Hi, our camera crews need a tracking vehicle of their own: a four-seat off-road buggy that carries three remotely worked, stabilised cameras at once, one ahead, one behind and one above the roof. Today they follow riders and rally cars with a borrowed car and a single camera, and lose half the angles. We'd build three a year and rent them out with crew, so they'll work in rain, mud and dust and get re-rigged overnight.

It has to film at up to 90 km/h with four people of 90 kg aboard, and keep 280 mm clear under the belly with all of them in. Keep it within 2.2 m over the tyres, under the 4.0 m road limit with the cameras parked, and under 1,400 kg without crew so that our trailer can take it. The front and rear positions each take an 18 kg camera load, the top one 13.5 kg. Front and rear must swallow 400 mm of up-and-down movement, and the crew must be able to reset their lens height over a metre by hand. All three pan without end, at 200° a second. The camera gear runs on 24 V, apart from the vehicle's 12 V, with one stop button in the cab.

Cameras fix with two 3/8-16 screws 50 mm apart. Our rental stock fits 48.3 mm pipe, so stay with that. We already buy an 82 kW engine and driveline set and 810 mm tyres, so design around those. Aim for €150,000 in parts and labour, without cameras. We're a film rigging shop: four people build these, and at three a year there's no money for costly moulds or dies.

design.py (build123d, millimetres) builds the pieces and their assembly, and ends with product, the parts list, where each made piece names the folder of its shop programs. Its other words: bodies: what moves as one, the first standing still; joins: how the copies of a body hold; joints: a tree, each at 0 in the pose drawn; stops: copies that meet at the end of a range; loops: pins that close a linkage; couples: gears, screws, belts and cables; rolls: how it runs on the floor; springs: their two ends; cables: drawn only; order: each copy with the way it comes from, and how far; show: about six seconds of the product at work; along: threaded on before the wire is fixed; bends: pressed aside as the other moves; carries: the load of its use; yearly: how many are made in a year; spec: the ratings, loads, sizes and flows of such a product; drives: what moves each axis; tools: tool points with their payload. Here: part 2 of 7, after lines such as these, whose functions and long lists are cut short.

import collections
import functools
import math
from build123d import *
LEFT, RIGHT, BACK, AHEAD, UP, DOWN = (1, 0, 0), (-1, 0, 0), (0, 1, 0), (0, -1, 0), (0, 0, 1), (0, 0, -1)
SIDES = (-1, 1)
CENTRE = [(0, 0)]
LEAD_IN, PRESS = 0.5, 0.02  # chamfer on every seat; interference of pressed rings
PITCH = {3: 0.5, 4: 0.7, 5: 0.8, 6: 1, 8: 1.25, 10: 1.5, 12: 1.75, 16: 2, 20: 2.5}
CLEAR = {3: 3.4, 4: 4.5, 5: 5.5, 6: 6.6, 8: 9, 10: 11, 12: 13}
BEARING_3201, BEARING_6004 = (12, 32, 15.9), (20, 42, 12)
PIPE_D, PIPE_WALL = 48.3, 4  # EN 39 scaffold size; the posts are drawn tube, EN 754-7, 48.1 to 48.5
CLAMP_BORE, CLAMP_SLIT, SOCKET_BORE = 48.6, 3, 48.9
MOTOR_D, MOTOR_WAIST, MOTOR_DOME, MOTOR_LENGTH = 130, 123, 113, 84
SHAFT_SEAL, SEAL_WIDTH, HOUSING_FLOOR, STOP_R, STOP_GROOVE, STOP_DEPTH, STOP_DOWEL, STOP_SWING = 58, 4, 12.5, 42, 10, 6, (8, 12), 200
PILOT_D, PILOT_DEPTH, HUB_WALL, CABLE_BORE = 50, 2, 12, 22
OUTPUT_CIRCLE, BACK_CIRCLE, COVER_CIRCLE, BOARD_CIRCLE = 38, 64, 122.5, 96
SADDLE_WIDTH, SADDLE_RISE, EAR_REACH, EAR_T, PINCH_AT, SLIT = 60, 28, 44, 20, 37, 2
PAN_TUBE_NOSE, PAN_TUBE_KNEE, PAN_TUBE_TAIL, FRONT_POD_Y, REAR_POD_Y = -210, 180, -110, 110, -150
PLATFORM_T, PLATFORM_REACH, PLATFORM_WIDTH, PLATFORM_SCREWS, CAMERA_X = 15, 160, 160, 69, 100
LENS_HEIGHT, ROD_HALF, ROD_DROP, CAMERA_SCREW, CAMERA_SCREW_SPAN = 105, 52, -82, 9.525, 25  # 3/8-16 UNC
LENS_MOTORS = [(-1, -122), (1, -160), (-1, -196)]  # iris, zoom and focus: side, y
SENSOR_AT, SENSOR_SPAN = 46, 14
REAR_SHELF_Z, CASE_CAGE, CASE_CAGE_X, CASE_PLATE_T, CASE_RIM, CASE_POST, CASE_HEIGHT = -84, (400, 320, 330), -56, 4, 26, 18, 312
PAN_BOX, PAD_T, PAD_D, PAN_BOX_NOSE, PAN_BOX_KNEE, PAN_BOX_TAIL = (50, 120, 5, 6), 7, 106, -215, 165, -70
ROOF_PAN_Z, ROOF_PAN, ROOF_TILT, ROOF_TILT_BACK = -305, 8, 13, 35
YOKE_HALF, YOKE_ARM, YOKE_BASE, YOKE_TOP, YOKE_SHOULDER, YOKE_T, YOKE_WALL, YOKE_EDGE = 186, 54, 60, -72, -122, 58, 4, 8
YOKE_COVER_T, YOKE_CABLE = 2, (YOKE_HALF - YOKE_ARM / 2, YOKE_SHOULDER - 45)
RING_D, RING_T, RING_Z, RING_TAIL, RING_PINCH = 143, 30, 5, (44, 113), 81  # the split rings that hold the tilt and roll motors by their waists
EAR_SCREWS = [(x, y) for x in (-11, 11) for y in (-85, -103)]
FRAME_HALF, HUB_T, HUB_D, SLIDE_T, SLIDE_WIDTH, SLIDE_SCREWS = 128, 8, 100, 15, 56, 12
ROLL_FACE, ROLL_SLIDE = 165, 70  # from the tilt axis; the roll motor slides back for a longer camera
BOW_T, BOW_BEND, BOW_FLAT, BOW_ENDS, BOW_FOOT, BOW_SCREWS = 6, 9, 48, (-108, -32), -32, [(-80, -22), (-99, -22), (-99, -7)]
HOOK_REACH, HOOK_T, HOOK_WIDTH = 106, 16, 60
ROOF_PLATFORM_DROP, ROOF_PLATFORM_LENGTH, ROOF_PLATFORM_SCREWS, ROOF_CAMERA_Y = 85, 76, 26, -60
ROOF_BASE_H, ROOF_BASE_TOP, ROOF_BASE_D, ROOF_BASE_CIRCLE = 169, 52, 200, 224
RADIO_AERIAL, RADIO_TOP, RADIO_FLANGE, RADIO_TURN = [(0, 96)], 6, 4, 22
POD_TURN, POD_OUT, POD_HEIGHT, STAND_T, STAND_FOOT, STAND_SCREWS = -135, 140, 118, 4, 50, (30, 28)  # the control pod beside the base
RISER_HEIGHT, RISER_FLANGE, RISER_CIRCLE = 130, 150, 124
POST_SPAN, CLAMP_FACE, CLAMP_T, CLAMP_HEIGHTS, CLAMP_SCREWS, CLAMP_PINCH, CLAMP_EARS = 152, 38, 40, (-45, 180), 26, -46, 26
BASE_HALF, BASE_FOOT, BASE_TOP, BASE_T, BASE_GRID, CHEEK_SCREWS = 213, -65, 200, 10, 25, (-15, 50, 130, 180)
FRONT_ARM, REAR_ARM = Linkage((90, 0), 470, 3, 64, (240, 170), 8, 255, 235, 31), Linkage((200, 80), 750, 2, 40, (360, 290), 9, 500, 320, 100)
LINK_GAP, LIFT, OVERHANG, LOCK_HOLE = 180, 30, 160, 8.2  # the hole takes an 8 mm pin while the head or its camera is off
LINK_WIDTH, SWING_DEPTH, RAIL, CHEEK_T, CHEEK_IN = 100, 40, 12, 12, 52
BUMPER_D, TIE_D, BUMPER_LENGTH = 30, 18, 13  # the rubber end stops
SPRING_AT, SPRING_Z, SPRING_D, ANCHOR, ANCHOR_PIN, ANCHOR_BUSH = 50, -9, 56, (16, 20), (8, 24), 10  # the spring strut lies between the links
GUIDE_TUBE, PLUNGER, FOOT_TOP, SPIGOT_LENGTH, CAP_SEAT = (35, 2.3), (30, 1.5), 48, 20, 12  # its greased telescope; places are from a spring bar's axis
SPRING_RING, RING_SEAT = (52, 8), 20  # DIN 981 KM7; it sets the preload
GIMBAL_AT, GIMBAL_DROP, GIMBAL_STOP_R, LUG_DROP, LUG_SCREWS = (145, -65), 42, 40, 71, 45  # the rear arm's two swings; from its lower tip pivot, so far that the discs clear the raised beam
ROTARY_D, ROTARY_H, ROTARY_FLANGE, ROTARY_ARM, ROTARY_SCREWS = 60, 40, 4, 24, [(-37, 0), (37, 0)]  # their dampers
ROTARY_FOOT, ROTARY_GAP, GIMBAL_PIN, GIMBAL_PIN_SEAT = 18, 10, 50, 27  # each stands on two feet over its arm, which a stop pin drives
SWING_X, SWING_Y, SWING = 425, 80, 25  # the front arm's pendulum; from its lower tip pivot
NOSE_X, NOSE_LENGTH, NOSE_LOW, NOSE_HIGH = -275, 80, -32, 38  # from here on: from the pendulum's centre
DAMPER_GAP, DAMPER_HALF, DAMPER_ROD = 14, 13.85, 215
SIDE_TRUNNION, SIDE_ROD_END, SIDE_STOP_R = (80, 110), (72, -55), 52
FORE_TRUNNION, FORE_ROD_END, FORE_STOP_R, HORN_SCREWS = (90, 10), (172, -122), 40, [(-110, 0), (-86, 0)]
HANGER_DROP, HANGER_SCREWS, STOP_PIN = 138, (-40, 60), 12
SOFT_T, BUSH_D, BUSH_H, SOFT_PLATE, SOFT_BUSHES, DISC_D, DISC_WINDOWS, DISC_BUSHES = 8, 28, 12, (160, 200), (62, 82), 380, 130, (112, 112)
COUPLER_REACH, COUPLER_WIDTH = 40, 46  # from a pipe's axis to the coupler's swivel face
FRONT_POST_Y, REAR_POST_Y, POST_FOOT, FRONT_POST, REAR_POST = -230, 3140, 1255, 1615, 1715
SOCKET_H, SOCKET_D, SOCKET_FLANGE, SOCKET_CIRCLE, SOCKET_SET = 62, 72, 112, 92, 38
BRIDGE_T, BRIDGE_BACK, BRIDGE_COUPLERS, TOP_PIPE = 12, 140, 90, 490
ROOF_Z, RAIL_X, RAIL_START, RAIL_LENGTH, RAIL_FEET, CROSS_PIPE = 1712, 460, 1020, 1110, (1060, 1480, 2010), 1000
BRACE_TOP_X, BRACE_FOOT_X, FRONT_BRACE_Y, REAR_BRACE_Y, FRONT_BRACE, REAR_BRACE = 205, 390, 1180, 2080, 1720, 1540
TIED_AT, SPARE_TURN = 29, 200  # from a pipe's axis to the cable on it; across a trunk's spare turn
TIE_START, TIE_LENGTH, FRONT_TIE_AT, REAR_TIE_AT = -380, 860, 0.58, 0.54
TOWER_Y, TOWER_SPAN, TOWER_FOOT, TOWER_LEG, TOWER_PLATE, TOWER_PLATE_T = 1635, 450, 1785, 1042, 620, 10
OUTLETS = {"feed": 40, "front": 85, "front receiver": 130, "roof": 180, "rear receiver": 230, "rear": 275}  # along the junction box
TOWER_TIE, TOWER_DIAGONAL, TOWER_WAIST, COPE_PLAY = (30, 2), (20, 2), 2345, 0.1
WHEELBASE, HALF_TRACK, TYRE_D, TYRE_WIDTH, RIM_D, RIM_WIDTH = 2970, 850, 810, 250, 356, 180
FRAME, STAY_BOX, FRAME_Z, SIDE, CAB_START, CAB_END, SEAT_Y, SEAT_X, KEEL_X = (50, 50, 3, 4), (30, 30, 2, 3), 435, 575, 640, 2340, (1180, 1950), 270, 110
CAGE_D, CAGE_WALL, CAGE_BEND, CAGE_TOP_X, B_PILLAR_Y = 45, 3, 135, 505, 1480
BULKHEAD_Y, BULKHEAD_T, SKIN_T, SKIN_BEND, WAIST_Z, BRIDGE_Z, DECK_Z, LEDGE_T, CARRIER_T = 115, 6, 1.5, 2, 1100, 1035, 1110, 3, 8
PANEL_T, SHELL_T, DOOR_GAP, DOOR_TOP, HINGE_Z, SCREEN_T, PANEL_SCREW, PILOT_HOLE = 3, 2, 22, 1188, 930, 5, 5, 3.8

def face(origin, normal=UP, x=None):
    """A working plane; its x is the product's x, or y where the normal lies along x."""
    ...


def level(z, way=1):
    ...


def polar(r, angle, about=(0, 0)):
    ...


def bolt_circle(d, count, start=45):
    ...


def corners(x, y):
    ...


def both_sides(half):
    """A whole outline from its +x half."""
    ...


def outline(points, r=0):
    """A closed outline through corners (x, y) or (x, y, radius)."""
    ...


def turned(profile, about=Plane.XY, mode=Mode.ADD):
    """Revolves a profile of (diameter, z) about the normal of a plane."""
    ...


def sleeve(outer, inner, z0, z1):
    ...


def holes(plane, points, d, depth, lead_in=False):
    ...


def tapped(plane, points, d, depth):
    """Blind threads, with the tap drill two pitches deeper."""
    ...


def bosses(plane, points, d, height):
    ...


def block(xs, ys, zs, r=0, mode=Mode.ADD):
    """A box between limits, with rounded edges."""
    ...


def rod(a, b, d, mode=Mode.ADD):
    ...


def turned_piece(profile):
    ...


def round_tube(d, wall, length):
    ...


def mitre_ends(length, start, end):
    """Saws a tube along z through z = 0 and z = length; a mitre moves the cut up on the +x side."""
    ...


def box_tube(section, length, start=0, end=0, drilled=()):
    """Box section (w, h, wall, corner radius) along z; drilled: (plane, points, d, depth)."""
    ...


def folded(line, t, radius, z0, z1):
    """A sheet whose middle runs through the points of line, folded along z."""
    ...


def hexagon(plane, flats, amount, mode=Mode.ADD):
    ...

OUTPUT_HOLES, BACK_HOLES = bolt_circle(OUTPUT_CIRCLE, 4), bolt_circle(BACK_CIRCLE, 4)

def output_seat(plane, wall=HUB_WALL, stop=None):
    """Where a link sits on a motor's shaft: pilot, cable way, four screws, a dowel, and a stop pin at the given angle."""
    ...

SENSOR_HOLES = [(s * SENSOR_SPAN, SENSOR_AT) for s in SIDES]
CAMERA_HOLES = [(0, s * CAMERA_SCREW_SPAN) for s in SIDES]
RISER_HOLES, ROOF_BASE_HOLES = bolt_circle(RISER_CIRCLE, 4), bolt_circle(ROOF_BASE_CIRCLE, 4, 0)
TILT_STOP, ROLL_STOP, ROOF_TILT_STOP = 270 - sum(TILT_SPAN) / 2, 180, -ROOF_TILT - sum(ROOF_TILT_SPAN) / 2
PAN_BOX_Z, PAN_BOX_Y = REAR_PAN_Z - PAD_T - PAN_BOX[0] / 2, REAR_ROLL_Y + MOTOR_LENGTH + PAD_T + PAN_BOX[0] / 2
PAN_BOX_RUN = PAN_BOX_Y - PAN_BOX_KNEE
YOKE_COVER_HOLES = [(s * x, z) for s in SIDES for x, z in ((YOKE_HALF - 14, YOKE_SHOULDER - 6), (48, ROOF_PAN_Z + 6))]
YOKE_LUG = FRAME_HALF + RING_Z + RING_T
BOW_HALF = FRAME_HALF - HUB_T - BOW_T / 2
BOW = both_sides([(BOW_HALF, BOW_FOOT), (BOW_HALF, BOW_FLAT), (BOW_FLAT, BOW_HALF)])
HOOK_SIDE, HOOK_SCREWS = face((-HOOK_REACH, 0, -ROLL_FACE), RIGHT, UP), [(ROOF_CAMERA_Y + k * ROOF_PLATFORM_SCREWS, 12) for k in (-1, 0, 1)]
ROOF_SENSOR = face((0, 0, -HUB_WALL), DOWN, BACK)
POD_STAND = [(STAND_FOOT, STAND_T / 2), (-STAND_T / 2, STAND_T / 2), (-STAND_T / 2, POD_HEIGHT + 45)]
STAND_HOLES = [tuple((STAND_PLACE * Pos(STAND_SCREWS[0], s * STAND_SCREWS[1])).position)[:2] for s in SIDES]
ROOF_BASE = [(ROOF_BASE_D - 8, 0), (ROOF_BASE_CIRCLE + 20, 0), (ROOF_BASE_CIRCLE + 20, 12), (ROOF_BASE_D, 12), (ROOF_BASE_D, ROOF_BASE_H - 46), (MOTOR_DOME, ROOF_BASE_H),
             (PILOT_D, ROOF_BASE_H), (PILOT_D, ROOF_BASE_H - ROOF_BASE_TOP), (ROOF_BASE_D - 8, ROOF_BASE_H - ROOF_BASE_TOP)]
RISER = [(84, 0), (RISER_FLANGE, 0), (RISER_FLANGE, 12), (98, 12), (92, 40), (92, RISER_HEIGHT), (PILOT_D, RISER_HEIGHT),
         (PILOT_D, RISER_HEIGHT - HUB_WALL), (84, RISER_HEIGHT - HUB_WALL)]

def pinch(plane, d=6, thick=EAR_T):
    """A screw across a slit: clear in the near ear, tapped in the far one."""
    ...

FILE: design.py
def pan_box_holes(z, side, points, d):
    """Screw holes in one broad wall, and holes for the key in the other."""
    return [(face((s * PAN_BOX[0] / 2, 0, z), (s, 0, 0)), points, size, PAN_BOX[2]) for s, size in ((side, CLEAR[d]), (-side, 12))]


def make_pan_box_top():
    cable_way = [(face((s * PAN_BOX[0] / 2, 0, -PAN_BOX_NOSE), (s, 0, 0)), CENTRE, 18, PAN_BOX[2]) for s in SIDES]
    return box_tube(PAN_BOX, PAN_BOX_KNEE - PAN_BOX_NOSE, 0, 22.5,
                    pan_box_holes(-PAN_BOX_NOSE, 1, OUTPUT_HOLES, 5) + pan_box_holes(REAR_POD_Y - PAN_BOX_NOSE, 1, BACK_HOLES, 6) + cable_way)


def make_pan_box_slant():
    return box_tube(PAN_BOX, PAN_BOX_RUN * math.sqrt(2), -22.5, 22.5)


def make_pan_box_drop():
    return box_tube(PAN_BOX, PAN_BOX_Z - PAN_BOX_RUN - PAN_BOX_TAIL, -22.5, 0, pan_box_holes(PAN_BOX_Z - PAN_BOX_RUN, -1, BACK_HOLES, 6))


def make_riser():
    with BuildPart() as riser:
        turned(RISER)
        holes(level(RISER_HEIGHT), BACK_HOLES, CLEAR[6], HUB_WALL)
        holes(level(0, -1), RISER_HOLES, 8, 12)
    return riser.part


def make_roof_base():
    with BuildPart() as base:
        turned(ROOF_BASE)
        holes(level(ROOF_BASE_H), BACK_HOLES, CLEAR[6], ROOF_BASE_TOP)
        holes(level(0, -1), ROOF_BASE_HOLES, 8, 12)
    return base.part


def make_pod_stand():
    """x runs out from the base, and y up."""
    with BuildPart() as stand:
        folded(POD_STAND, STAND_T, 1.5 * STAND_T, -45, 45)
        seat = face((0, POD_HEIGHT, 0), LEFT)
        holes(seat, CENTRE, PILOT_D + 0.2, STAND_T)
        holes(seat, BACK_HOLES, CLEAR[6], STAND_T)
        holes(face((STAND_SCREWS[0], 0, 0), AHEAD), [(0, s * STAND_SCREWS[1]) for s in SIDES], CLEAR[8], STAND_T)
    return stand.part


def yoke_outline():
    inner = YOKE_HALF - YOKE_ARM
    return outline(both_sides([(YOKE_HALF, ROOF_PAN_Z, 75), (YOKE_HALF, YOKE_TOP, 9), (YOKE_LUG, YOKE_TOP, 9), (YOKE_LUG, YOKE_SHOULDER, 8.5),
                               (inner, YOKE_SHOULDER, 9), (inner, ROOF_PAN_Z + YOKE_BASE, 30)]))


def make_yoke():
    """Hollow from the back; x is across, y up."""
    with BuildPart() as yoke:
        with BuildSketch():
            add(yoke_outline())
        extrude(amount=YOKE_T / 2, both=True)
        fillet(yoke.faces().sort_by(Axis.Z)[-1].edges(), YOKE_EDGE)
        with BuildSketch(level(-YOKE_T / 2)):
            outer, inner, floor = YOKE_HALF - YOKE_WALL, YOKE_HALF - YOKE_ARM + YOKE_WALL, ROOF_PAN_Z + YOKE_WALL
            add(outline(both_sides([(58, ROOF_PAN_Z + HUB_WALL, 10), (76, floor, 10), (outer, floor, 71), (outer, YOKE_SHOULDER - 18, 10),
                                    (inner, YOKE_SHOULDER - 18, 10), (inner, ROOF_PAN_Z + YOKE_BASE - YOKE_WALL, 34)])))
        extrude(amount=YOKE_T - YOKE_WALL, mode=Mode.SUBTRACT)
        output_seat(face((0, ROOF_PAN_Z, 0), AHEAD))
        holes(face((0, ROOF_PAN_Z + YOKE_BASE, 0), BACK), OUTPUT_HOLES, 10, YOKE_WALL)  # for the screws and their key
        for s in SIDES:
            holes(face((s * YOKE_HALF, 0, 0), (s, 0, 0)), [(y, x) for x, y in EAR_SCREWS], CLEAR[6], YOKE_HALF - YOKE_LUG)
        tapped(level(-YOKE_T / 2, -1), [(x, -y) for x, y in YOKE_COVER_HOLES], 3, 8)
    return yoke.part


def make_yoke_cover():
    with BuildPart() as cover:
        with BuildSketch():
            add(yoke_outline())
        extrude(amount=YOKE_COVER_T)
        holes(level(YOKE_COVER_T), YOKE_COVER_HOLES, CLEAR[3], YOKE_COVER_T)
        holes(level(YOKE_COVER_T), both_sides([YOKE_CABLE]), 20, YOKE_COVER_T)
    return cover.part


def motor_ring():
    """A split ring for a motor's waist, with its tail along -y and its pinch screw at +x."""
    (width, tail), lug = RING_TAIL, RING_PINCH + 8
    with BuildPart() as ring:
        with BuildSketch() as shape:
            Circle(RING_D / 2)
            add(outline(both_sides([(width / 2, -tail), (width / 2, 0)]), 2))
            add(outline([(0, -EAR_T / 2), (lug, -EAR_T / 2), (lug, EAR_T / 2), (0, EAR_T / 2)], 2))
            roots = shape.vertices().filter_by(lambda v: abs(math.hypot(v.X, v.Y) - RING_D / 2) < 0.01 and abs(v.Y) > 1)
            fillet(roots, 5.5)
        extrude(amount=RING_T)
        holes(level(RING_T), CENTRE, MOTOR_WAIST + 0.1, RING_T, lead_in=True)
        block((0, lug), (-SLIT / 2, SLIT / 2), (0, RING_T), mode=Mode.SUBTRACT)
        pinch(face((RING_PINCH, EAR_T / 2, RING_T / 2), BACK))
    return ring.part


def make_yoke_ear():
    with BuildPart() as ear:
        add(motor_ring())
        tapped(level(RING_T), EAR_SCREWS, 6, 15)
    return ear.part


def make_roll_carrier():
    with BuildPart() as carrier:
        add(motor_ring())
        tapped(face((0, -RING_TAIL[1], RING_T / 2), AHEAD), both_sides([(SLIDE_SCREWS, 0)]), 8, 17)
    return carrier.part


def hub_outline(s):
    """A tilt motor's output plate on side s, with its tail for the bow; x runs back from the lens."""
    with BuildSketch() as hub:
        tail = [(BOW_ENDS[0], BOW_FOOT, 6), (-HUB_D / 2, BOW_FOOT, 20), (-24, -HUB_D / 2, 30), (HUB_D / 2, -HUB_D / 2, 46), (HUB_D / 2, HUB_D / 2, 46), (-24, HUB_D / 2, 30), (BOW_ENDS[0], 10, 6)]
        add(outline([(x, s * y, r) for x, y, r in tail][::s]))
    return hub.sketch


def make_tilt_hub():
    with BuildPart() as hub:
        extrude(hub_outline(-1), HUB_T, dir=DOWN)
        output_seat(level(0), HUB_T)
        holes(level(0), [(x, -y) for x, y in BOW_SCREWS], CLEAR[5], HUB_T)
    return hub.part


def make_tilt_frame():
    """The other hub, with the slotted rail along which the roll carrier is set."""
    ring = ROLL_FACE + RING_Z + RING_T / 2
    with BuildPart() as frame:
        with BuildSketch() as shape:
            add(hub_outline(1))
            add(outline([(x, t * s * SLIDE_WIDTH / 2) for x, t in ((0, -1), (ring + ROLL_SLIDE + 16, 1)) for s in SIDES], 8))
            fillet(shape.vertices().filter_by(lambda v: abs(abs(v.Y) - SLIDE_WIDTH / 2) < 0.01 and 0 < v.X < HUB_D), 20)
            with Locations(*[(ring + ROLL_SLIDE / 2, s * SLIDE_SCREWS) for s in SIDES]):
                SlotCenterToCenter(ROLL_SLIDE, CLEAR[8], mode=Mode.SUBTRACT)
        extrude(amount=-SLIDE_T)
        block((BOW_ENDS[0], OUTPUT_CIRCLE), (-HUB_D, HUB_D), (-SLIDE_T, -HUB_T), mode=Mode.SUBTRACT)
        output_seat(level(0), HUB_T)
        holes(level(0), [polar(STOP_R, ROOF_TILT_STOP)], STOP_DOWEL[0], HUB_T)
        holes(level(0), BOW_SCREWS, CLEAR[5], HUB_T)
        holes(level(0), [(x, 0) for x in (84, 116, 148)], 18, SLIDE_T)
    return frame.part


def make_tilt_bow():
    """Joins the two hubs over the lens; z runs toward the lens."""
    near, far = -BOW_ENDS[1], -BOW_ENDS[0]
    with BuildPart() as bow:
        folded(BOW, BOW_T, BOW_BEND, near, far)
        with BuildSketch(face((0, BOW_HALF, 0), AHEAD)):
            add(outline([(-18, far - 4), (-8, near + 12), (38, near + 12)], 5))
        extrude(amount=BOW_T, both=True, mode=Mode.SUBTRACT)
        for s in SIDES:
            holes(face((s * (FRAME_HALF - HUB_T), 0, 0), (s, 0, 0)), [(y, -s * x) for x, y in BOW_SCREWS], 5, BOW_T)
    return bow.part


def make_roof_cradle():
    """An open hook from the roll motor's shaft round one side of the camera."""
    end, inner = ROOF_CAMERA_Y - ROOF_PLATFORM_LENGTH / 2 - ROLL_FACE, HOOK_T - HOOK_REACH
    with BuildPart() as hook:
        with BuildSketch(Plane.XZ):
            add(outline([(62, 0, 3), (-82, 0, 20), (-HOOK_REACH, -30, 30), (-HOOK_REACH, end, 3), (inner, end, 3), (inner, -40, 20), (-68, -HUB_WALL, 12), (62, -HUB_WALL, 3)]))
        extrude(amount=HOOK_WIDTH / 2, both=True)
        output_seat(level(0), stop=ROLL_STOP)
        holes(ROOF_SENSOR, SENSOR_HOLES, 3, HUB_WALL)
        holes(HOOK_SIDE, HOOK_SCREWS, CLEAR[6], HOOK_T)
    return hook.part


def make_roof_platform():
    """Reaches from the hook under the camera; the slots for the 3/8-16 camera screws balance the roll axis."""
    x, top = HOOK_T - HOOK_REACH, -ROOF_PLATFORM_DROP
    with BuildPart() as platform:
        with BuildSketch(Plane.XZ):
            add(outline([(x, 0, 2), (x, -58, 30), (-46, top - PLATFORM_T, 30), (40, top - PLATFORM_T, 6), (40, top, 2), (-42, top, 12), (x + HUB_WALL, -50, 20), (x + HUB_WALL, 0, 2)]))
        extrude(amount=ROOF_PLATFORM_LENGTH / 2, both=True)
        with BuildSketch(level(top)):
            with Locations(*CAMERA_HOLES):
                SlotCenterToCenter(30, 10)
        extrude(amount=-PLATFORM_T, mode=Mode.SUBTRACT)
        holes(face((x, -ROOF_CAMERA_Y, 0), RIGHT), HOOK_SCREWS, 6, HUB_WALL)
    return platform.part


def make_radio_body():
    """Hangs beside the roll motor, from a flange on its back."""
    with BuildPart() as radio:
        bosses(level(0), CENTRE, 82, RADIO_FLANGE)
        block((-24, 24), (30, 96), (0, RADIO_FLANGE))
        block((-40, 40), (73, 120), (-84, RADIO_TOP), 9)
        for x in (-20, 0, 20):
            block((x - 4, x + 4), (116, 123), (-70, -8), 2)  # cooling ribs
        holes(level(RADIO_FLANGE), CENTRE, PILOT_D + 0.2, RADIO_FLANGE)
        holes(level(RADIO_FLANGE), bolt_circle(BACK_CIRCLE, 4, 45 + RADIO_TURN), CLEAR[6], RADIO_FLANGE)
        holes(level(RADIO_TOP), RADIO_AERIAL, 8, 7)
    return radio.part


def make_aerial_puck():
    return turned_piece([(0, -6), (8, -6), (8, 0), (40, 0), (40, 1), (92, 3), (100, 11), (88, 23), (58, 33), (24, 38), (0, 39)])


def make_dome_aerial():
    return turned_piece([(0, -6), (8, -6), (8, 0), (26, 0), (26, 26), (56, 30), (56, 36), (44, 46), (20, 51), (0, 52)])


def make_inertial_sensor():
    with BuildPart() as sensor:
        block((-19, 19), (SENSOR_AT - 12, SENSOR_AT + 12), (0, 10), 1)
        holes(level(10), SENSOR_HOLES, CLEAR[3], 10)
    return sensor.part


def make_camera_screw(length=24):
    with BuildPart() as screw:
        turned([(0, -length), (CAMERA_SCREW, -length), (CAMERA_SCREW, 0), (19, 0), (19, 6), (0, 6)])
        hexagon(level(6), 5, -4, Mode.SUBTRACT)
    return screw.part


def make_long_camera_screw():
    return make_camera_screw(50)


# The camera package
def lofted(*sections, mode=Mode.ADD):
    """A body along y through rounded sections (y, width, bottom, top, corner radius)."""
    loft([Plane.XZ.offset(-y) * Pos(0, (low + top) / 2) * outline([(s * width / 2, s * t * (top - low) / 2) for s in SIDES for t in SIDES], r)
          for y, width, low, top, r in sections], ruled=True, mode=mode)


def make_camera_body():
    with BuildPart() as camera:
        lofted((-70, 100, -56, 50, 30), (-56, 132, -70, 58, 18), (92, 132, -70, 58, 18), (116, 112, -62, 40, 22), (140, 70, -42, 26, 20))
        for k in range(5):
            block((-70, 70), (44 + 8 * k, 48 + 8 * k), (-44, 34), 1.5)  # cooling fins
        block((-73, -60), (-44, 30), (-26, 36), 4)  # side display
        bosses(face((-66, 0, -40), RIGHT), [(y, 0) for y in (-32, -14, 4)], 11, 5)
        bosses(face((-66, 26, -40), RIGHT), CENTRE, 20, 9)  # its buttons and dial
        block((-38, 38), (-80, 80), (-LENS_HEIGHT, -66), 3)  # dovetail, on which the camera slides to balance
        for y in (-72, 62):
            lofted((y, 128, -96, -66, 13), (y + 18, 128, -96, -66, 13))  # rod clamps
        for s in SIDES:
            rod((s * ROD_HALF, -330, ROD_DROP), (s * ROD_HALF, 185, ROD_DROP), 19)  # 19 mm rods at 104 centres
        rod((0, -170, 80), (0, 180, 80), 17)  # top rod
        for y in (-36, 64):
            block((-16, 16), (y - 12, y + 12), (54, 94), 6)
        rod((0, 60, 84), (0, -30, 128), 6)  # aerial
        holes(level(-LENS_HEIGHT, -1), CAMERA_HOLES, CAMERA_SCREW, 12)
    return camera.part


def make_lens():
    with BuildPart() as lens:
        turned([(0, 70), (76, 70), (76, 82), (94, 86), (94, 102), (102, 108), (102, 138), (108, 144), (108, 176), (118, 184), (118, 208), (134, 218), (134, 230), (0, 230)], face((0, 0, 0), AHEAD))
        for (s, y), gear in zip(LENS_MOTORS, (110, 116, 126)):
            rod((0, y - 6, 0), (0, y + 6, 0), gear)
            x = s * (gear / 2 + 6)
            rod((x, y - 5, -26), (x, y + 5, -26), 40)  # the motor's pinion, its barrel and its clamp on the rod
            rod((x, y + 4, -26), (x, y + 44, -26), 32)
            block((s * 42, s * 76), (y + 14, y + 36), (-98, -30), 6)
            rod((s * ROD_HALF, y, ROD_DROP), (s * ROD_HALF, y + 40, ROD_DROP), 19, Mode.SUBTRACT)
    return lens.part


def make_matte_box():
    with BuildPart() as box:
        lofted((-230, 146, -68, 80, 44), (-242, 168, -72, 98, 18), (-316, 168, -72, 98, 18), (-322, 184, -72, 102, 14), (-386, 208, -72, 110, 18), (-392, 208, -72, 110, 18))
        lofted((-360, 176, -62, 90, 14), (-392, 200, -68, 105, 14), mode=Mode.SUBTRACT)  # the hood
        for y in (-256, -278, -300):
            block((-64, 64), (y - 6, y + 6), (92, 112), 3)  # filter trays and their knobs
            block((-88, 88), (y - 6, y + 6), (-40, 72), 3)
            rod((-98, y, 44), (98, y, 44), 11)
        turned([(0, 356), (150, 356), (150, 404), (162, 408), (162, 420), (144, 426), (140, 414), (0, 414)], face((0, 0, 14), AHEAD))  # spinning rain deflector
        turned([(0, 252), (30, 252), (56, 270), (56, 354), (40, 374), (40, 398), (0, 398)], face((0, 0, -98), AHEAD))  # its motor
        block((-40, 40), (-314, -290), (-96, -68), 5)
        rod((10, -386, -102), (-64, -386, -114), 22)  # its air nozzle
        extrude(level(107) * outline(both_sides([(84, -384), (100, -420), (80, -464)]), 6), 3, dir=UP)  # top flag
    return box.part


def make_video_sender():
    with BuildPart() as sender:
        lofted((140, 108, -64, 54, 14), (146, 122, -72, 62, 14), (172, 122, -72, 62, 14), (180, 104, -62, 52, 14))
        for x, y in ((-32, 168), (-10, 156)):
            turned([(0, 68), (14, 68), (14, 100), (10, 104), (7, 205), (0, 207)], face((x, y, 0), DOWN))
        bosses(level(60), [(-40, 160), (-20, 160)], 14, 10)  # video sockets
    return sender.part


def make_camera_battery():
    with BuildPart() as battery:
        block((-40, 40), (180, 212), (-52, 52), 4)  # V-mount plate
        lofted((208, 116, -62, 58, 12), (216, 132, -70, 66, 14), (276, 132, -70, 66, 14), (288, 108, -58, 54, 16))
        block((-50, -20), (226, 258), (62, 78), 5)  # release catch
        lofted((186, 64, -128, -92, 10), (204, 80, -146, -66, 12), (246, 80, -146, -66, 12), (268, 60, -112, -66, 12))  # power splitter
        bosses(face((-16, 224, -144), DOWN), CENTRE, 22, 24)  # its plug
    return battery.part


def make_recorder_case():
    with BuildPart() as case:
        block((-166, 166), (-122, 122), (70, CASE_HEIGHT), 26)
        block((-171, 171), (-127, 127), (236, 258), 9)  # the lid's seam
        for x in (-102, -34, 34, 102):
            block((x - 9, x + 9), (-129, 129), (94, 230), 5)
        for s in SIDES:
            block((s * 68 - 16, s * 68 + 16), (-134, 134), (218, 276), 4)  # latches
            block((s * 100 - 14, s * 100 + 14), (-36, 36), (0, 80), 4)  # its stand
        block((-114, 114), (-38, 38), (0, 26), 3)
        holes(level(0, -1), CAMERA_HOLES, CAMERA_SCREW, 21)
    return case.part


# ---- Isolation arm ----
BASE_X = CLAMP_FACE + BASE_T
HORN_X = NOSE_X + NOSE_LENGTH
ROCKER_X = HORN_X + CHEEK_T + 2 * DAMPER_GAP
BLOCK_X, BLOCK_WALL = ROCKER_X + CHEEK_T, 18
NOSE_SCREWS = [(x, y) for x in (NOSE_X + 12, HORN_X - 24) for y in (NOSE_LOW + 10, NOSE_HIGH - 10)]
CROSS_SCREWS, ROCKER_SCREWS = [(s * 30, y) for s in SIDES for y in (NOSE_LOW + 10, NOSE_HIGH - 10)], [(-28, 0), (28, 0)]
CHEEK_OUT = CHEEK_IN + CHEEK_T
HANGER_HOLES = [(x, s * (CHEEK_IN + CHEEK_T / 2)) for x in HANGER_SCREWS for s in SIDES]
SHAFT_GRIP = BLOCK_X + BLOCK_WALL - NOSE_X
PIVOT_THREAD, SHAFT_THREAD = (10, PITCH[10], 2 * CHEEK_OUT - 1, 2 * CHEEK_OUT + 13), (16, PITCH[16], SHAFT_GRIP - 1.5, SHAFT_GRIP + 22)
PIVOT_PIN = [(0, -7), (20, -7), (20, 0), (11.98, 0), (11.98, 2 * CHEEK_OUT - 4), (10, 2 * CHEEK_OUT - 3), (10, PIVOT_THREAD[3]), (0, PIVOT_THREAD[3])]
SWING_SHAFT = [(0, -8), (26, -8), (26, 0), (19.98, 0), (19.98, SHAFT_GRIP - 6), (16, SHAFT_GRIP - 4), (16, SHAFT_THREAD[3]), (0, SHAFT_THREAD[3])]
SWING_SPACER, SWING_SLEEVE = sleeve(26, 20.2, 0, ROCKER_X - HORN_X), sleeve(26, 20.2, 0, NOSE_LENGTH - 2 * BEARING_6004[2])
SPRING_BAR_HALF = LINK_WIDTH / 2 - RAIL - 0.15
FOOT_SPIGOT, CAP_SPIGOT = (d - 2 * wall - 0.2 for d, wall in (GUIDE_TUBE, PLUNGER))
FOOT_THREAD = (GUIDE_TUBE[0], 1.5, ANCHOR[0] / 2, FOOT_TOP - 5)
STRUT_FOOT = [(0, ANCHOR[0] / 2), (GUIDE_TUBE[0], ANCHOR[0] / 2), (GUIDE_TUBE[0], FOOT_TOP), (FOOT_SPIGOT, FOOT_TOP), (FOOT_SPIGOT, FOOT_TOP + SPIGOT_LENGTH), (0, FOOT_TOP + SPIGOT_LENGTH)]
STRUT_CAP = [(0, ANCHOR[0] / 2), (SPRING_RING[0], ANCHOR[0] / 2), (SPRING_RING[0], CAP_SEAT), (CAP_SPIGOT, CAP_SEAT), (CAP_SPIGOT, CAP_SEAT + SPIGOT_LENGTH), (0, CAP_SEAT + SPIGOT_LENGTH)]
STOP_POST = [(0, 0), (26, 0), (26, 2 * DAMPER_GAP - 1), (STOP_PIN, 2 * DAMPER_GAP - 1), (STOP_PIN, 2 * DAMPER_GAP + CHEEK_T - 1), (0, 2 * DAMPER_GAP + CHEEK_T - 1)]
BUSH_SLEEVE = (12, 1.5, 2 * BUSH_H + SOFT_T)
BUMPER_BAR = sleeve(TIE_D, 0, 0, BUMPER_LENGTH)
LUG_HOLES = corners(CHEEK_IN + CHEEK_T / 2, LUG_SCREWS)


def on_link(arm, x, upper=False):
    """A point on the axis of an arm's lower or upper link."""
    return Vector(*polar(x, arm.rise, arm.root)) + (0, LINK_GAP * upper)


def bumper_at(arm):
    """Where the two links meet the same stop, at either end of the lift."""
    gap = LINK_GAP * math.cos(math.radians(LIFT)) - arm.depth - BUMPER_D
    return arm.root[0] + gap / 2 / math.sin(math.radians(LIFT)), arm.root[1] + LINK_GAP / 2


def spring_line(arm):
    return on_link(arm, arm.length - SPRING_AT, True) - on_link(arm, SPRING_AT)


def spring_length(arm):
    return round(spring_line(arm).length - RING_SEAT - CAP_SEAT, 2)


def make_post_clamp():
    with BuildPart() as clamp:
        with BuildSketch():
            half = [(CLAMP_FACE, 36, 3), (-16, 36, 20), (-34, CLAMP_EARS / 2, 9), (CLAMP_PINCH - 12, CLAMP_EARS / 2, 3)]
            add(outline(half + [(x, -y, r) for x, y, r in reversed(half)]))
        extrude(amount=CLAMP_T / 2, both=True)
        for s in SIDES:
            holes(level(s * CLAMP_T / 2, s), CENTRE, CLAMP_BORE, CLAMP_T, lead_in=True)
        block((CLAMP_PINCH - 12, 0), (-CLAMP_SLIT / 2, CLAMP_SLIT / 2), (-CLAMP_T, CLAMP_T), mode=Mode.SUBTRACT)
        pinch(face((CLAMP_PINCH, CLAMP_EARS / 2, 0), BACK), 8, CLAMP_EARS)
        tapped(face((CLAMP_FACE, 0, 0), LEFT), [(s * CLAMP_SCREWS, 0) for s in SIDES], 8, 17)
    return clamp.part


def make_post_collar():
    return make_post_clamp()


def make_tommy_screw():
    with BuildPart() as screw:
        turned([(0, -55), (8, -55), (8, 0), (16, 0), (16, 52), (0, 52)])
        rod((0, -36, 46), (0, 36, 46), 15)
    return screw.part

def make_base_plate():
    with BuildPart() as plate:
        with BuildSketch():
            with Locations((0, (BASE_FOOT + BASE_TOP) / 2)):
                RectangleRounded(2 * BASE_HALF, BASE_TOP - BASE_FOOT, 10)
            with Locations((-POST_SPAN + 10, 68), (0, 93), (POST_SPAN - 10, 68)), GridLocations(BASE_GRID, BASE_GRID, 3, 7):
                Circle(5, mode=Mode.SUBTRACT)  # clear for 3/8-16 screws
            with Locations((0, -45), (0, -10)):
                SlotOverall(84, 14, mode=Mode.SUBTRACT)
        extrude(amount=BASE_T)
        holes(level(BASE_T), [(s * POST_SPAN + t * CLAMP_SCREWS, y) for s in SIDES for t in SIDES for y in CLAMP_HEIGHTS], CLEAR[8], BASE_T)
        holes(level(BASE_T), [(s * (CHEEK_IN + CHEEK_T / 2), y) for s in SIDES for y in CHEEK_SCREWS], CLEAR[6], BASE_T)
    return plate.part


def root_cheek(arm, edge, *windows):
    with BuildPart() as cheek:
        with BuildSketch():
            add(outline([(BASE_X, -30, 0), *edge, (BASE_X, 212, 0)], 20))
            for window in windows:
                add(outline(window, 10), mode=Mode.SUBTRACT)
        extrude(amount=CHEEK_T)
        holes(face((*arm.root, CHEEK_T)), [(0, 0), (0, LINK_GAP)], 12.02, CHEEK_T)
        holes(level(CHEEK_T), [bumper_at(arm)], CLEAR[8], CHEEK_T)
        holes(level(CHEEK_T), [tuple(on_link(arm, arm.lock_at))[:2]], LOCK_HOLE, CHEEK_T)
        tapped(face((BASE_X, 0, CHEEK_T / 2), RIGHT), [(y, 0) for y in CHEEK_SCREWS], 6, 17)
    return cheek.part


def make_root_cheek():
    return root_cheek(FRONT_ARM, [(124, -30), (176, 70), (176, 104), (122, 140), (122, 212)], [(76, 28), (120, 28), (134, 70), (100, 126), (76, 126)])


def make_rear_root_cheek():
    return root_cheek(REAR_ARM, [(130, -30), (300, 50), (430, 170), (430, 270), (350, 345), (230, 345)],
                      [(78, 10), (120, 10), (170, 60), (170, 250), (78, 190)], [(196, 112), (276, 84), (300, 112), (196, 206)],
                      [(234, 214), (318, 190), (344, 140), (400, 190), (400, 256), (338, 314), (234, 314)])


def bearing_seats(points, across=Plane.XY):
    """A pivot's two bearing seats and the bore between them."""
    holes(across.offset(LINK_WIDTH / 2), points, 22, LINK_WIDTH)
    for side in (across, -across):
        holes(side.offset(LINK_WIDTH / 2), points, BEARING_3201[1] - PRESS, BEARING_3201[2], lead_in=True)


def ladder_link(arm, windows, dampers, slots=(), overhang=0):
    """Two rails with rungs between them. The spring bar sits in the first window past x = 0."""
    with BuildPart() as link:
        with BuildSketch():
            with Locations(((arm.length - overhang) / 2, 0)):
                SlotCenterToCenter(arm.length + overhang, arm.depth)
            for x, length in slots:
                with Locations((x, 0)):
                    SlotOverall(length, 22, mode=Mode.SUBTRACT)
        extrude(amount=LINK_WIDTH / 2, both=True)
        with BuildSketch(Plane.XZ):
            for start, end in windows:
                with Locations(((start + end) / 2, 0)):
                    RectangleRounded(end - start, LINK_WIDTH - 2 * RAIL, 10)
        extrude(amount=arm.depth, both=True, mode=Mode.SUBTRACT)
        bearing_seats([(0, 0), (arm.length, 0)])
        holes(level(LINK_WIDTH / 2), [(x, 0) for x in dampers], 8.02, RAIL)
        holes(level(LINK_WIDTH / 2), [(SPRING_AT, 0)], ANCHOR_BUSH, LINK_WIDTH)
        if not overhang:  # the rear arm's top beam is never pinned
            holes(level(LINK_WIDTH / 2), [(arm.lock_at, 0)], LOCK_HOLE, LINK_WIDTH)
    return link.part


def make_arm_link():
    """The front arm's lower link; turned end for end, its upper one."""
    lower, upper = FRONT_ARM.damper_at
    return ladder_link(FRONT_ARM, [(26, 330), (340, 385), (395, FRONT_ARM.length - 26)], [lower, FRONT_ARM.length - upper], [(104, 72), (188, 68), (270, 30), (362, 30), (420, 30)])


def make_top_beam():
    """x runs from the tip to the root."""
    return ladder_link(REAR_ARM, [(10 - OVERHANG, -26), (26, 360), (370, 540), (550, REAR_ARM.length - 26)], [REAR_ARM.length - REAR_ARM.damper_at[1]], overhang=OVERHANG)


def make_lower_beam():
    return ladder_link(REAR_ARM, [(26, 420), (430, 570), (580, REAR_ARM.length - 26)], [REAR_ARM.damper_at[0]])


def make_tip_cheek():
    with BuildPart() as cheek:
        with BuildSketch():
            nose, low = SWING_X + HORN_X - 1, SWING_Y + NOSE_LOW
            add(outline([(-22, -22, 20), (44, -22, 20), (84, 62, 30), (145, low, 30), (nose, low, 5), (nose, 160, 12), (40, LINK_GAP + 24, 40), (-22, LINK_GAP + 24, 20)]))
            for window in ([(-6, 40), (50, 40), (66, 76), (22, 156), (-6, 156)], [(36, 182), (86, 88), (134, 164)], [(100, 78), (146, 70), (146, 152)],
                           [(160, 160), (160, 130), (216, 130), (216, 148)]):
                add(outline(window, 6), mode=Mode.SUBTRACT)
        extrude(amount=CHEEK_T)
        holes(level(CHEEK_T), [(0, 0), (0, LINK_GAP)], 12.02, CHEEK_T)
        holes(face((SWING_X, SWING_Y, CHEEK_T)), NOSE_SCREWS, CLEAR[6], CHEEK_T)
    return cheek.part


def make_nose_block():
    """z is the side-swing axis, from the block's rear face."""
    with BuildPart() as nose:
        block((-CHEEK_IN, CHEEK_IN), (NOSE_LOW, NOSE_HIGH), (0, NOSE_LENGTH))
        fillet(nose.edges().filter_by(Axis.Z), 2)
        holes(level(NOSE_LENGTH), CENTRE, 36, NOSE_LENGTH)
        for end in (level(0, -1), level(NOSE_LENGTH)):
            holes(end, CENTRE, BEARING_6004[1] - PRESS, BEARING_6004[2], lead_in=True)
        tapped(level(NOSE_LENGTH), CROSS_SCREWS, 6, 15)
        for s in SIDES:
            tapped(face((s * CHEEK_IN, 0, -NOSE_X), (s, 0, 0), UP), [(x, -s * y) for x, y in NOSE_SCREWS], 6, 15)
    return nose.part


def stop_slot(r, middle):
    """The curved slot in which a stop pin ends a swing."""
    with BuildSketch() as slot:
        with BuildLine() as line:
            CenterArc((0, 0), r, middle - SWING, 2 * SWING)
        SlotArc(line.edge(), STOP_PIN + 0.6)
    return slot.sketch


def make_damper_cross():
    with BuildPart() as cross:
        with BuildSketch():
            x, y = SIDE_TRUNNION
            add(outline(both_sides([(42, NOSE_LOW, 6), (42, 40, 20), (x + 18, y + 2, 10), (x - 2, y + 18, 10), (30, 72, 20)])))
            add(stop_slot(SIDE_STOP_R, 90), mode=Mode.SUBTRACT)
        extrude(amount=CHEEK_T)
        holes(level(CHEEK_T), CENTRE, 36, CHEEK_T)
        holes(level(CHEEK_T), CROSS_SCREWS, CLEAR[6], CHEEK_T)
        holes(level(CHEEK_T), both_sides([SIDE_TRUNNION]), 8.02, CHEEK_T)
    return cross.part


def make_rocker():
    with BuildPart() as rocker:
        with BuildSketch():
            x, y = SIDE_ROD_END
            add(outline(both_sides([(20, -26, 20), (x + 2, y - 18, 10), (x + 18, y + 2, 10), (40, 10, 20), (18, SIDE_STOP_R + 16, 10)])))
        extrude(amount=CHEEK_T)
        holes(level(CHEEK_T), CENTRE, 20.02, CHEEK_T)
        holes(level(CHEEK_T), ROCKER_SCREWS, CLEAR[6], CHEEK_T)
        holes(level(CHEEK_T), both_sides([SIDE_ROD_END]), 8.02, CHEEK_T)
        holes(level(CHEEK_T), [(0, SIDE_STOP_R)], CLEAR[10], CHEEK_T)
    return rocker.part


def make_stop_post():
    with BuildPart() as post:
        turned(STOP_POST)
        tapped(level(0, -1), CENTRE, 10, 16)
    return post.part


def make_swing_block():
    with BuildPart() as swing:
        with BuildSketch(Plane.XZ):
            half = [(SWING_DEPTH / 2, LINK_WIDTH / 2, 2), (-62, LINK_WIDTH / 2, 10), (-72, CHEEK_IN, 0), (BLOCK_X, CHEEK_IN, 2)]
            add(outline(half + [(x, -y, r) for x, y, r in reversed(half)]))
            add(outline([(x, s * t * 40) for x, t in ((BLOCK_X + BLOCK_WALL, 1), (-24, -1)) for s in SIDES], 9), mode=Mode.SUBTRACT)
        extrude(amount=SWING_DEPTH / 2, both=True)
        bearing_seats(CENTRE)
        holes(face((BLOCK_X, 0, 0), RIGHT), CENTRE, 20.02, BLOCK_WALL)
        holes(face((BLOCK_X, 0, 0), RIGHT, UP), ROCKER_SCREWS, 6, BLOCK_WALL)
        for s in SIDES:
            holes(level(s * CHEEK_IN, s), HORN_SCREWS, 6, CHEEK_T)
            holes(level(s * CHEEK_IN, s), [(-FORE_STOP_R, 0)], STOP_PIN - 0.02, CHEEK_T)
    return swing.part


def make_damper_horn():
    with BuildPart() as horn:
        with BuildSketch():
            x, y = FORE_TRUNNION
            add(outline([(-122, -16, 6), (-75, -16, 6), (-75, 64, 30), (30, 68, 30), (x - 6, y - 18, 9), (x + 20, y - 4, 9), (30, 106, 30), (-122, 150, 12)]))
            add(outline([(-106, 82), (-2, 84), (-2, 100), (-106, 128)], 7), mode=Mode.SUBTRACT)
        extrude(amount=CHEEK_T)
        holes(level(CHEEK_T), HORN_SCREWS, CLEAR[6], CHEEK_T)
        holes(level(CHEEK_T), [FORE_TRUNNION], 8.02, CHEEK_T)
    return horn.part


def make_hanger_cheek():
    with BuildPart() as cheek:
        with BuildSketch():
            x, y = FORE_ROD_END
            add(outline([(-56, 34, 18), (-56, -HANGER_DROP, 3), (x + 16, -HANGER_DROP, 12), (x + 16, y + 12, 12), (26, -88, 30), (22, 30, 20)]))
            add(outline([(-42, -44), (-42, -112), (20, -112), (6, -44)], 8), mode=Mode.SUBTRACT)
            add(stop_slot(FORE_STOP_R, 180), mode=Mode.SUBTRACT)
        extrude(amount=CHEEK_T)
        holes(level(CHEEK_T), CENTRE, 12.02, CHEEK_T)
        holes(level(CHEEK_T), [FORE_ROD_END], 8.02, CHEEK_T)
        tapped(face((0, -HANGER_DROP, CHEEK_T / 2), AHEAD), [(x, 0) for x in HANGER_SCREWS], 6, 14)
    return cheek.part


def make_rear_tip_cheek():
    """A slim upright between the beams, with a foot for the gimbal."""
    with BuildPart() as cheek:
        with BuildSketch():
            foot = [(GIMBAL_AT[0] + x, GIMBAL_AT[1] + y) for x, y in ((-35, -21), (17, -25), (49, -11), (49, 17), (31, 59), (-31, 59))]
            add(outline([(-18, -18), *foot, (16, 48), (16, LINK_GAP + 17), (-18, LINK_GAP + 17)], 14))
            add(Pos(*GIMBAL_AT) * stop_slot(GIMBAL_STOP_R, 90), mode=Mode.SUBTRACT)
        extrude(amount=CHEEK_T)
        holes(level(CHEEK_T), [(0, 0), (0, LINK_GAP), GIMBAL_AT], 12.02, CHEEK_T)
        holes(face((*GIMBAL_AT, CHEEK_T)), ROTARY_SCREWS, 8, CHEEK_T)
    return cheek.part


SIDE_PIVOT = face((0, -GIMBAL_DROP, 0), LEFT, UP)
GIMBAL_PIN_FACES = [face((0, GIMBAL_STOP_R, s * LINK_WIDTH / 2), (0, 0, s)) for s in SIDES]  # a stop pin at each end of a pivot


def make_gimbal_block():
    """Carries the fore-swing pivot along z, and under it the side-swing pivot along x."""
    half, reach, waist = SWING_DEPTH / 2, GIMBAL_STOP_R + 13, -GIMBAL_DROP / 2
    with BuildPart() as gimbal:
        with BuildSketch():
            add(outline(both_sides([(half, waist, 3), (half, reach, 14)])))
        extrude(amount=LINK_WIDTH / 2, both=True)
        with BuildSketch():
            add(outline(both_sides([(LINK_WIDTH / 2, -GIMBAL_DROP - reach, 3), (LINK_WIDTH / 2, waist, 3), (half, waist, 10), (half, 0, 0)])))
        extrude(amount=half, both=True)
        for pivot in (Plane.XY, SIDE_PIVOT):
            bearing_seats(CENTRE, pivot)
            for seat in GIMBAL_PIN_FACES:
                holes(Plane(pivot.location * seat.location), CENTRE, STOP_PIN - 0.2, GIMBAL_PIN_SEAT + 3)
                holes(Plane(pivot.location * seat.location), CENTRE, STOP_PIN - PRESS, GIMBAL_PIN_SEAT)
    return gimbal.part


def make_hanger_lug():
    """y runs down from the side-swing pivot."""
    with BuildPart() as lug:
        with BuildSketch():
            add(outline(both_sides([(16, -20, 14), (46, -8, 10), (LUG_SCREWS + 11, LUG_DROP, 3)])))
            add(stop_slot(GIMBAL_STOP_R, 90), mode=Mode.SUBTRACT)
        extrude(amount=CHEEK_T)
        holes(level(CHEEK_T), CENTRE, 12.02, CHEEK_T)
        holes(level(CHEEK_T), ROTARY_SCREWS, 8, CHEEK_T)
        tapped(face((0, LUG_DROP, CHEEK_T / 2), BACK), both_sides([(LUG_SCREWS, 0)]), 6, 14)
    return lug.part


ROTARY_LOCK = face((0, GIMBAL_STOP_R + ROTARY_ARM / 2, ROTARY_GAP / 2), BACK)  # the arm's set screw


def make_rotary_damper():
    with BuildPart() as housing:
        with BuildSketch(level(ROTARY_GAP)):
            SlotCenterToCenter(2 * ROTARY_SCREWS[1][0], ROTARY_FOOT)
        extrude(amount=ROTARY_FLANGE)
        bosses(level(0), ROTARY_SCREWS, ROTARY_FOOT, ROTARY_GAP)
        bosses(level(ROTARY_GAP), CENTRE, ROTARY_D, ROTARY_H)
        holes(level(ROTARY_GAP, -1), CENTRE, 30.1, 4)
        holes(level(0, -1), ROTARY_SCREWS, CLEAR[8], ROTARY_GAP + ROTARY_FLANGE)
    return housing.part


def make_rotary_damper_arm():
    with BuildPart() as arm:
        bosses(level(1), CENTRE, 30, ROTARY_GAP + 3)
        with BuildSketch(level(1)):
            with Locations((0, GIMBAL_STOP_R / 2)):
                SlotCenterToCenter(GIMBAL_STOP_R, ROTARY_ARM, rotation=90)
        extrude(amount=ROTARY_GAP - 2)
        holes(level(0, -1), CENTRE, 22, 8)  # over the pivot pin's head
        holes(level(ROTARY_GAP), [(0, GIMBAL_STOP_R)], STOP_PIN + 0.05, ROTARY_GAP)
        holes(ROTARY_LOCK, CENTRE, 4, ROTARY_ARM / 2)
    return arm.part


def make_pivot_pin():
    with BuildPart() as pin:
        turned(PIVOT_PIN)
        holes(face((10, 0, -3.5), LEFT), CENTRE, 4, 20)  # for a tommy bar
    return pin.part


def make_pivot_spacer():
    return round_tube(16.5, 2.1, CHEEK_IN - LINK_WIDTH / 2)


def make_pivot_sleeve():
    return round_tube(16, 1.5, LINK_WIDTH - 2 * BEARING_3201[2])


def make_swing_shaft():
    with BuildPart() as shaft:
        turned(SWING_SHAFT)
        holes(face((13, 0, -4), LEFT), CENTRE, 4, 26)  # for a tommy bar
    return shaft.part


def make_swing_spacer():
    return turned_piece(SWING_SPACER)


def make_swing_sleeve():
    return turned_piece(SWING_SLEEVE)


def make_bumper_bar():
    with BuildPart() as bar:
        turned(BUMPER_BAR)
        holes(level(BUMPER_LENGTH), CENTRE, 8, BUMPER_LENGTH)
    return bar.part


def make_bumper_sleeve():
    return round_tube(BUMPER_D, (BUMPER_D - TIE_D) / 2, BUMPER_LENGTH)


def make_spring_bar():
    """An end of the spring strut; a pin in each of its ends turns in a rail of its link."""
    with BuildPart() as bar:
        Box(*ANCHOR, 2 * SPRING_BAR_HALF)
        holes(face((ANCHOR[0] / 2, 0, SPRING_Z), LEFT), CENTRE, 8.1, ANCHOR[0])
        for s in SIDES:
            holes(level(s * SPRING_BAR_HALF, s), CENTRE, ANCHOR_PIN[0], ANCHOR_PIN[1] - RAIL)
    return bar.part


def make_spring_bar_bush():
    return turned_piece(sleeve(ANCHOR_BUSH + 2 * PRESS, 8.05, 0, RAIL))


def strut_end(profile):
    with BuildPart() as end:
        turned(profile)
        tapped(level(ANCHOR[0] / 2, -1), CENTRE, 8, 17)
    return end.part


def make_strut_foot():
    return strut_end(STRUT_FOOT)


def make_strut_cap():
    return strut_end(STRUT_CAP)


def make_spring_ring():
    with BuildPart() as ring:
        turned(sleeve(SPRING_RING[0], GUIDE_TUBE[0], RING_SEAT - SPRING_RING[1], RING_SEAT))
        with PolarLocations(SPRING_RING[0] / 2, 4):
            Box(4, 5, 2 * RING_SEAT, mode=Mode.SUBTRACT)  # for a hook spanner
    return ring.part


def make_front_guide_tube():
    return round_tube(*GUIDE_TUBE, FRONT_ARM.tube)


def make_rear_guide_tube():
    return round_tube(*GUIDE_TUBE, REAR_ARM.tube)


def make_front_plunger():
    return round_tube(*PLUNGER, FRONT_ARM.plunger)


def make_rear_plunger():
    return round_tube(*PLUNGER, REAR_ARM.plunger)


def make_front_spring():
    return round_tube(SPRING_D, FRONT_ARM.wire, spring_length(FRONT_ARM))


def make_rear_spring():
    return round_tube(SPRING_D, REAR_ARM.wire, spring_length(REAR_ARM))


def damper_block():
    """Either end of a damper, tapped from both sides for a shoulder screw."""
    block((-DAMPER_HALF, DAMPER_HALF), (-12, 12), (-9, 9), 2)
    for s in SIDES:
        holes(face((s * DAMPER_HALF, 0, 0), (s, 0, 0)), CENTRE, 6, 9.7)


def make_damper_cylinder():
    with BuildPart() as cylinder:
        turned([(0, -24), (21, -24), (21, 110), (6, 110), (6, 136), (18, 136), (18, 154), (9, 154), (9, 166), (0, 166)])  # the knob sets the valve
        damper_block()
        rod((0, 0, -24), (0, 0, 0), 6.1, Mode.SUBTRACT)
        rod((0, 0, -18), (0, 0, 102), 8, Mode.SUBTRACT)
    return cylinder.part


def make_damper_rod():
    with BuildPart() as piston:
        rod((0, 0, 0), (0, 0, DAMPER_ROD), 6)
        rod((0, 0, DAMPER_ROD - 3), (0, 0, DAMPER_ROD + 3), 7.9)
        damper_block()
    return piston.part


def make_shoulder_screw():
    with BuildPart() as screw:
        turned([(0, -9), (6, -9), (6, 0), (7.97, 0), (7.97, 12.25), (13, 12.25), (13, 17.75), (0, 17.75)])
        hexagon(level(17.75), 4, -3.3, Mode.SUBTRACT)
    return screw.part


def soft_plate(disc, bush_hole, screws, screw_hole):
    with BuildPart() as plate:
        with BuildSketch():
            if disc:
                Circle(DISC_D / 2)
                with PolarLocations(DISC_WINDOWS, 4):
                    SlotOverall(130, 70, rotation=90, mode=Mode.SUBTRACT)
            else:
                RectangleRounded(*SOFT_PLATE, 18)
        extrude(amount=-SOFT_T)
        holes(level(0), CENTRE, PILOT_D + 0.2, SOFT_T)
        holes(level(0), corners(*(DISC_BUSHES if disc else SOFT_BUSHES)), bush_hole, SOFT_T)
        holes(level(0), screws, screw_hole, SOFT_T)
    return plate.part


def make_hanger_plate():
    return soft_plate(False, 18.2, HANGER_HOLES, CLEAR[6])


def make_head_plate():
    return soft_plate(False, CLEAR[8], BACK_HOLES, CLEAR[6])


def make_hanger_disc():
    return soft_plate(True, 18.2, LUG_HOLES, CLEAR[6])


def make_head_disc():
    return soft_plate(True, CLEAR[8], RISER_HOLES, CLEAR[8])


def make_soft_bush():
    return turned_piece([(12.1, 0.5 - SOFT_T / 2), (18, 0.5 - SOFT_T / 2), (18, 0), (BUSH_D, 0), (BUSH_D, BUSH_H), (12.1, BUSH_H)])


def make_bush_sleeve():
    return round_tube(*BUSH_SLEEVE)


def make_large_washer():
    return round_tube(24, 7.8, 2)


# ---- Pipe rig ----
SOCKET_HOLES = bolt_circle(SOCKET_CIRCLE, 4)
POST_HOLES = [(s * POST_SPAN + x, y) for s in SIDES for x, y in SOCKET_HOLES]
PIPE_SOCKET = [(SOCKET_BORE, 0), (SOCKET_FLANGE, 0), (SOCKET_FLANGE, 12), (SOCKET_D, 12), (SOCKET_D, SOCKET_H), (SOCKET_BORE, SOCKET_H)]


def rig_pipe(length):
    return round_tube(PIPE_D, PIPE_WALL, length)


def make_front_post():
    return rig_pipe(FRONT_POST)


def make_rear_post():
    return rig_pipe(REAR_POST)


def make_front_brace():
    return rig_pipe(FRONT_BRACE)


def make_rear_brace():
    return rig_pipe(REAR_BRACE)


def make_top_pipe():
    return rig_pipe(TOP_PIPE)


def make_brace_tie():
    return rig_pipe(TIE_LENGTH)


def make_roof_rail():
    return rig_pipe(RAIL_LENGTH)


def make_cross_pipe():
    return rig_pipe(CROSS_PIPE)


def make_tower_leg():
    return rig_pipe(TOWER_LEG)


def cope_inset(d, on):
    """How far from the crossing tube's axis a coped tube is sawn off."""
    return math.ceil(math.sqrt(on ** 2 - (d - 3) ** 2) / 2)


def coped_tube(d, wall, span, on, ends=(True, True)):
    """A tube between the axes of two crossing ones of diameter on, which lie along y."""
    start, end = (cope_inset(d, on) * coped for coped in ends)
    with BuildPart() as tube:
        add(Pos(0, 0, start) * round_tube(d, wall, span - start - end))
        for z, coped in zip((0, span), ends):
            if coped:
                rod((0, -d, z), (0, d, z), on, Mode.SUBTRACT)
    return tube.part


def make_tower_tie():
    return coped_tube(*TOWER_TIE, TOWER_SPAN, PIPE_D)


def make_tower_diagonal():
    length = (TOWER_SPAN - PIPE_D) * math.sqrt(2)
    with BuildPart() as tube:
        add(Pos(0, 0, -20) * round_tube(*TOWER_DIAGONAL, length + 40))
        mitre_ends(length, 45, 45)
    return tube.part


def make_tower_plate():
    with BuildPart() as plate:
        with BuildSketch():
            RectangleRounded(TOWER_PLATE, TOWER_PLATE, 6)
        extrude(amount=TOWER_PLATE_T)
        holes(level(TOWER_PLATE_T), ROOF_BASE_HOLES + STAND_HOLES, CLEAR[8], TOWER_PLATE_T)
    return plate.part


def make_pipe_socket():
    with BuildPart() as socket:
        turned(PIPE_SOCKET)
        holes(level(12), SOCKET_HOLES, CLEAR[8], 12)
        for way in (LEFT, BACK):
            holes(face(Vector(way) * SOCKET_D / 2 + (0, 0, SOCKET_SET), way), CENTRE, 10, 16)
    return socket.part


def make_top_bridge():
    with BuildPart() as bridge:
        with BuildSketch():
            add(outline(both_sides([(POST_SPAN + 62, -60), (POST_SPAN + 62, 60), (BRIDGE_COUPLERS + 30, BRIDGE_BACK + 28)]), 14))
            with Locations((0, 45)):
                RectangleRounded(150, 120, 20, mode=Mode.SUBTRACT)
        extrude(amount=BRIDGE_T)
        holes(level(BRIDGE_T), POST_HOLES, 8, BRIDGE_T)
        holes(level(BRIDGE_T), both_sides([(BRIDGE_COUPLERS, BRIDGE_BACK)]), CLEAR[12], BRIDGE_T)
    return bridge.part


def coupler_body():
    """A saddle and its gate, shut by an eye bolt. The pipe lies along z, the swivel along x."""
    with BuildPart() as coupler:
        bosses(level(-COUPLER_WIDTH / 2), CENTRE, PIPE_D + 13, COUPLER_WIDTH)
        bosses(level(-16), [(2, 35)], 18, 32)  # the gate's hinge
        rod((0, 0, 0), (COUPLER_REACH, 0, 0), 38)
        block((-14, 20), (-46, -20), (-14, 14), 4)
        rod((0, -37, 0), (-36, -37, 0), 11)
        hexagon(face((-14, -37, 0), RIGHT), 18, 11)
        holes(level(COUPLER_WIDTH), CENTRE, PIPE_D, 2 * COUPLER_WIDTH)
    return coupler.part


def make_swivel_coupler():
    with BuildPart() as coupler:
        add(coupler_body())
        bosses(face((COUPLER_REACH, 0, 0), LEFT), CENTRE, 12, 13)
    return coupler.part


def make_half_coupler():
    with BuildPart() as coupler:
        add(coupler_body())
        holes(face((COUPLER_REACH, 0, 0), LEFT), CENTRE, 12, 14.5)
    return coupler.part


def pipe_claw(z):
    """The jaws by which a box grips an upright pipe at the origin."""
    block((-50, 14), (-32, 32), (z - 22, z + 22), 5)
    rod((0, 0, z - 30), (0, 0, z + 30), PIPE_D, Mode.SUBTRACT)
    block((0, 20), (-PIPE_D / 2, PIPE_D / 2), (z - 30, z + 30), mode=Mode.SUBTRACT)


def make_video_receiver():
    with BuildPart() as receiver:
        block((-135, -60), (-55, 55), (50, 200), 8)
        rod((-140, 0, 0), (-40, 0, 0), 18)
        rod((-140, 0, -28), (-140, 0, 28), 14)
        bosses(level(0), [(-95, 0)], 16, 60)
        bosses(level(195), [(-90, -35), (-90, 35)], 10, 190)
        pipe_claw(0)
    return receiver.part


def make_cable_tie():
    """Round a pipe and the cable that lies on it, with its tail left on."""
    with BuildPart() as tie:
        with BuildSketch():
            for t, mode in ((1.5, Mode.ADD), (0, Mode.SUBTRACT)):
                Circle(PIPE_D / 2 + t, mode=mode)
                with Locations((TIED_AT - 10, 0)):
                    SlotCenterToCenter(20, 9 + 2 * t, mode=mode)
            with Locations((80, PIPE_D / 2 + 1.2)):
                Rectangle(170, 1.5)
        extrude(amount=4, both=True)
    return tie.part


def outlet_z(y):
    return -125 if y > 150 else -72


def make_junction_box():
    """The outlet box, with the smaller repeater, which bears the fuse holders, beside the clamp."""
    with BuildPart() as box:
        block((-112, -52), (150, 310), (-95, 30), 9)
        block((-118, -108), (160, 300), (-84, 20), 3)  # lid
        bosses(face((-118, 230, -32), RIGHT), corners(60, 42), 9, 2)
        block((-106, -46), (-34, 156), (-42, 50), 7)
        for y in range(-14, 60, 14):
            block((-111, -100), (y, y + 6), (-30, 38), 2)  # cooling ribs
        bosses(face((-106, 0, 6), RIGHT), [(90, 0), (126, 0)], 22, 14)  # fuse holders
        for y in OUTLETS.values():
            turned([(0, -32), (22, -32), (22, -18), (16, -18), (12, 0), (0, 0)], face((-85, y, outlet_z(y)), DOWN))
        pipe_claw(0)
    return box.part


# ---- Chassis and cage ----
AXLE_Z, BOX_W = TYRE_D / 2, FRAME[0]
FRAME_TOP_Z, FLOOR_Z = FRAME_Z + BOX_W / 2, FRAME_Z - BOX_W / 2
CAGE_X, CAGE_Z, LEDGE_Z = SIDE - CAGE_D / 2, ROOF_Z - SHELL_T - CAGE_D / 2, WAIST_Z - LEDGE_T
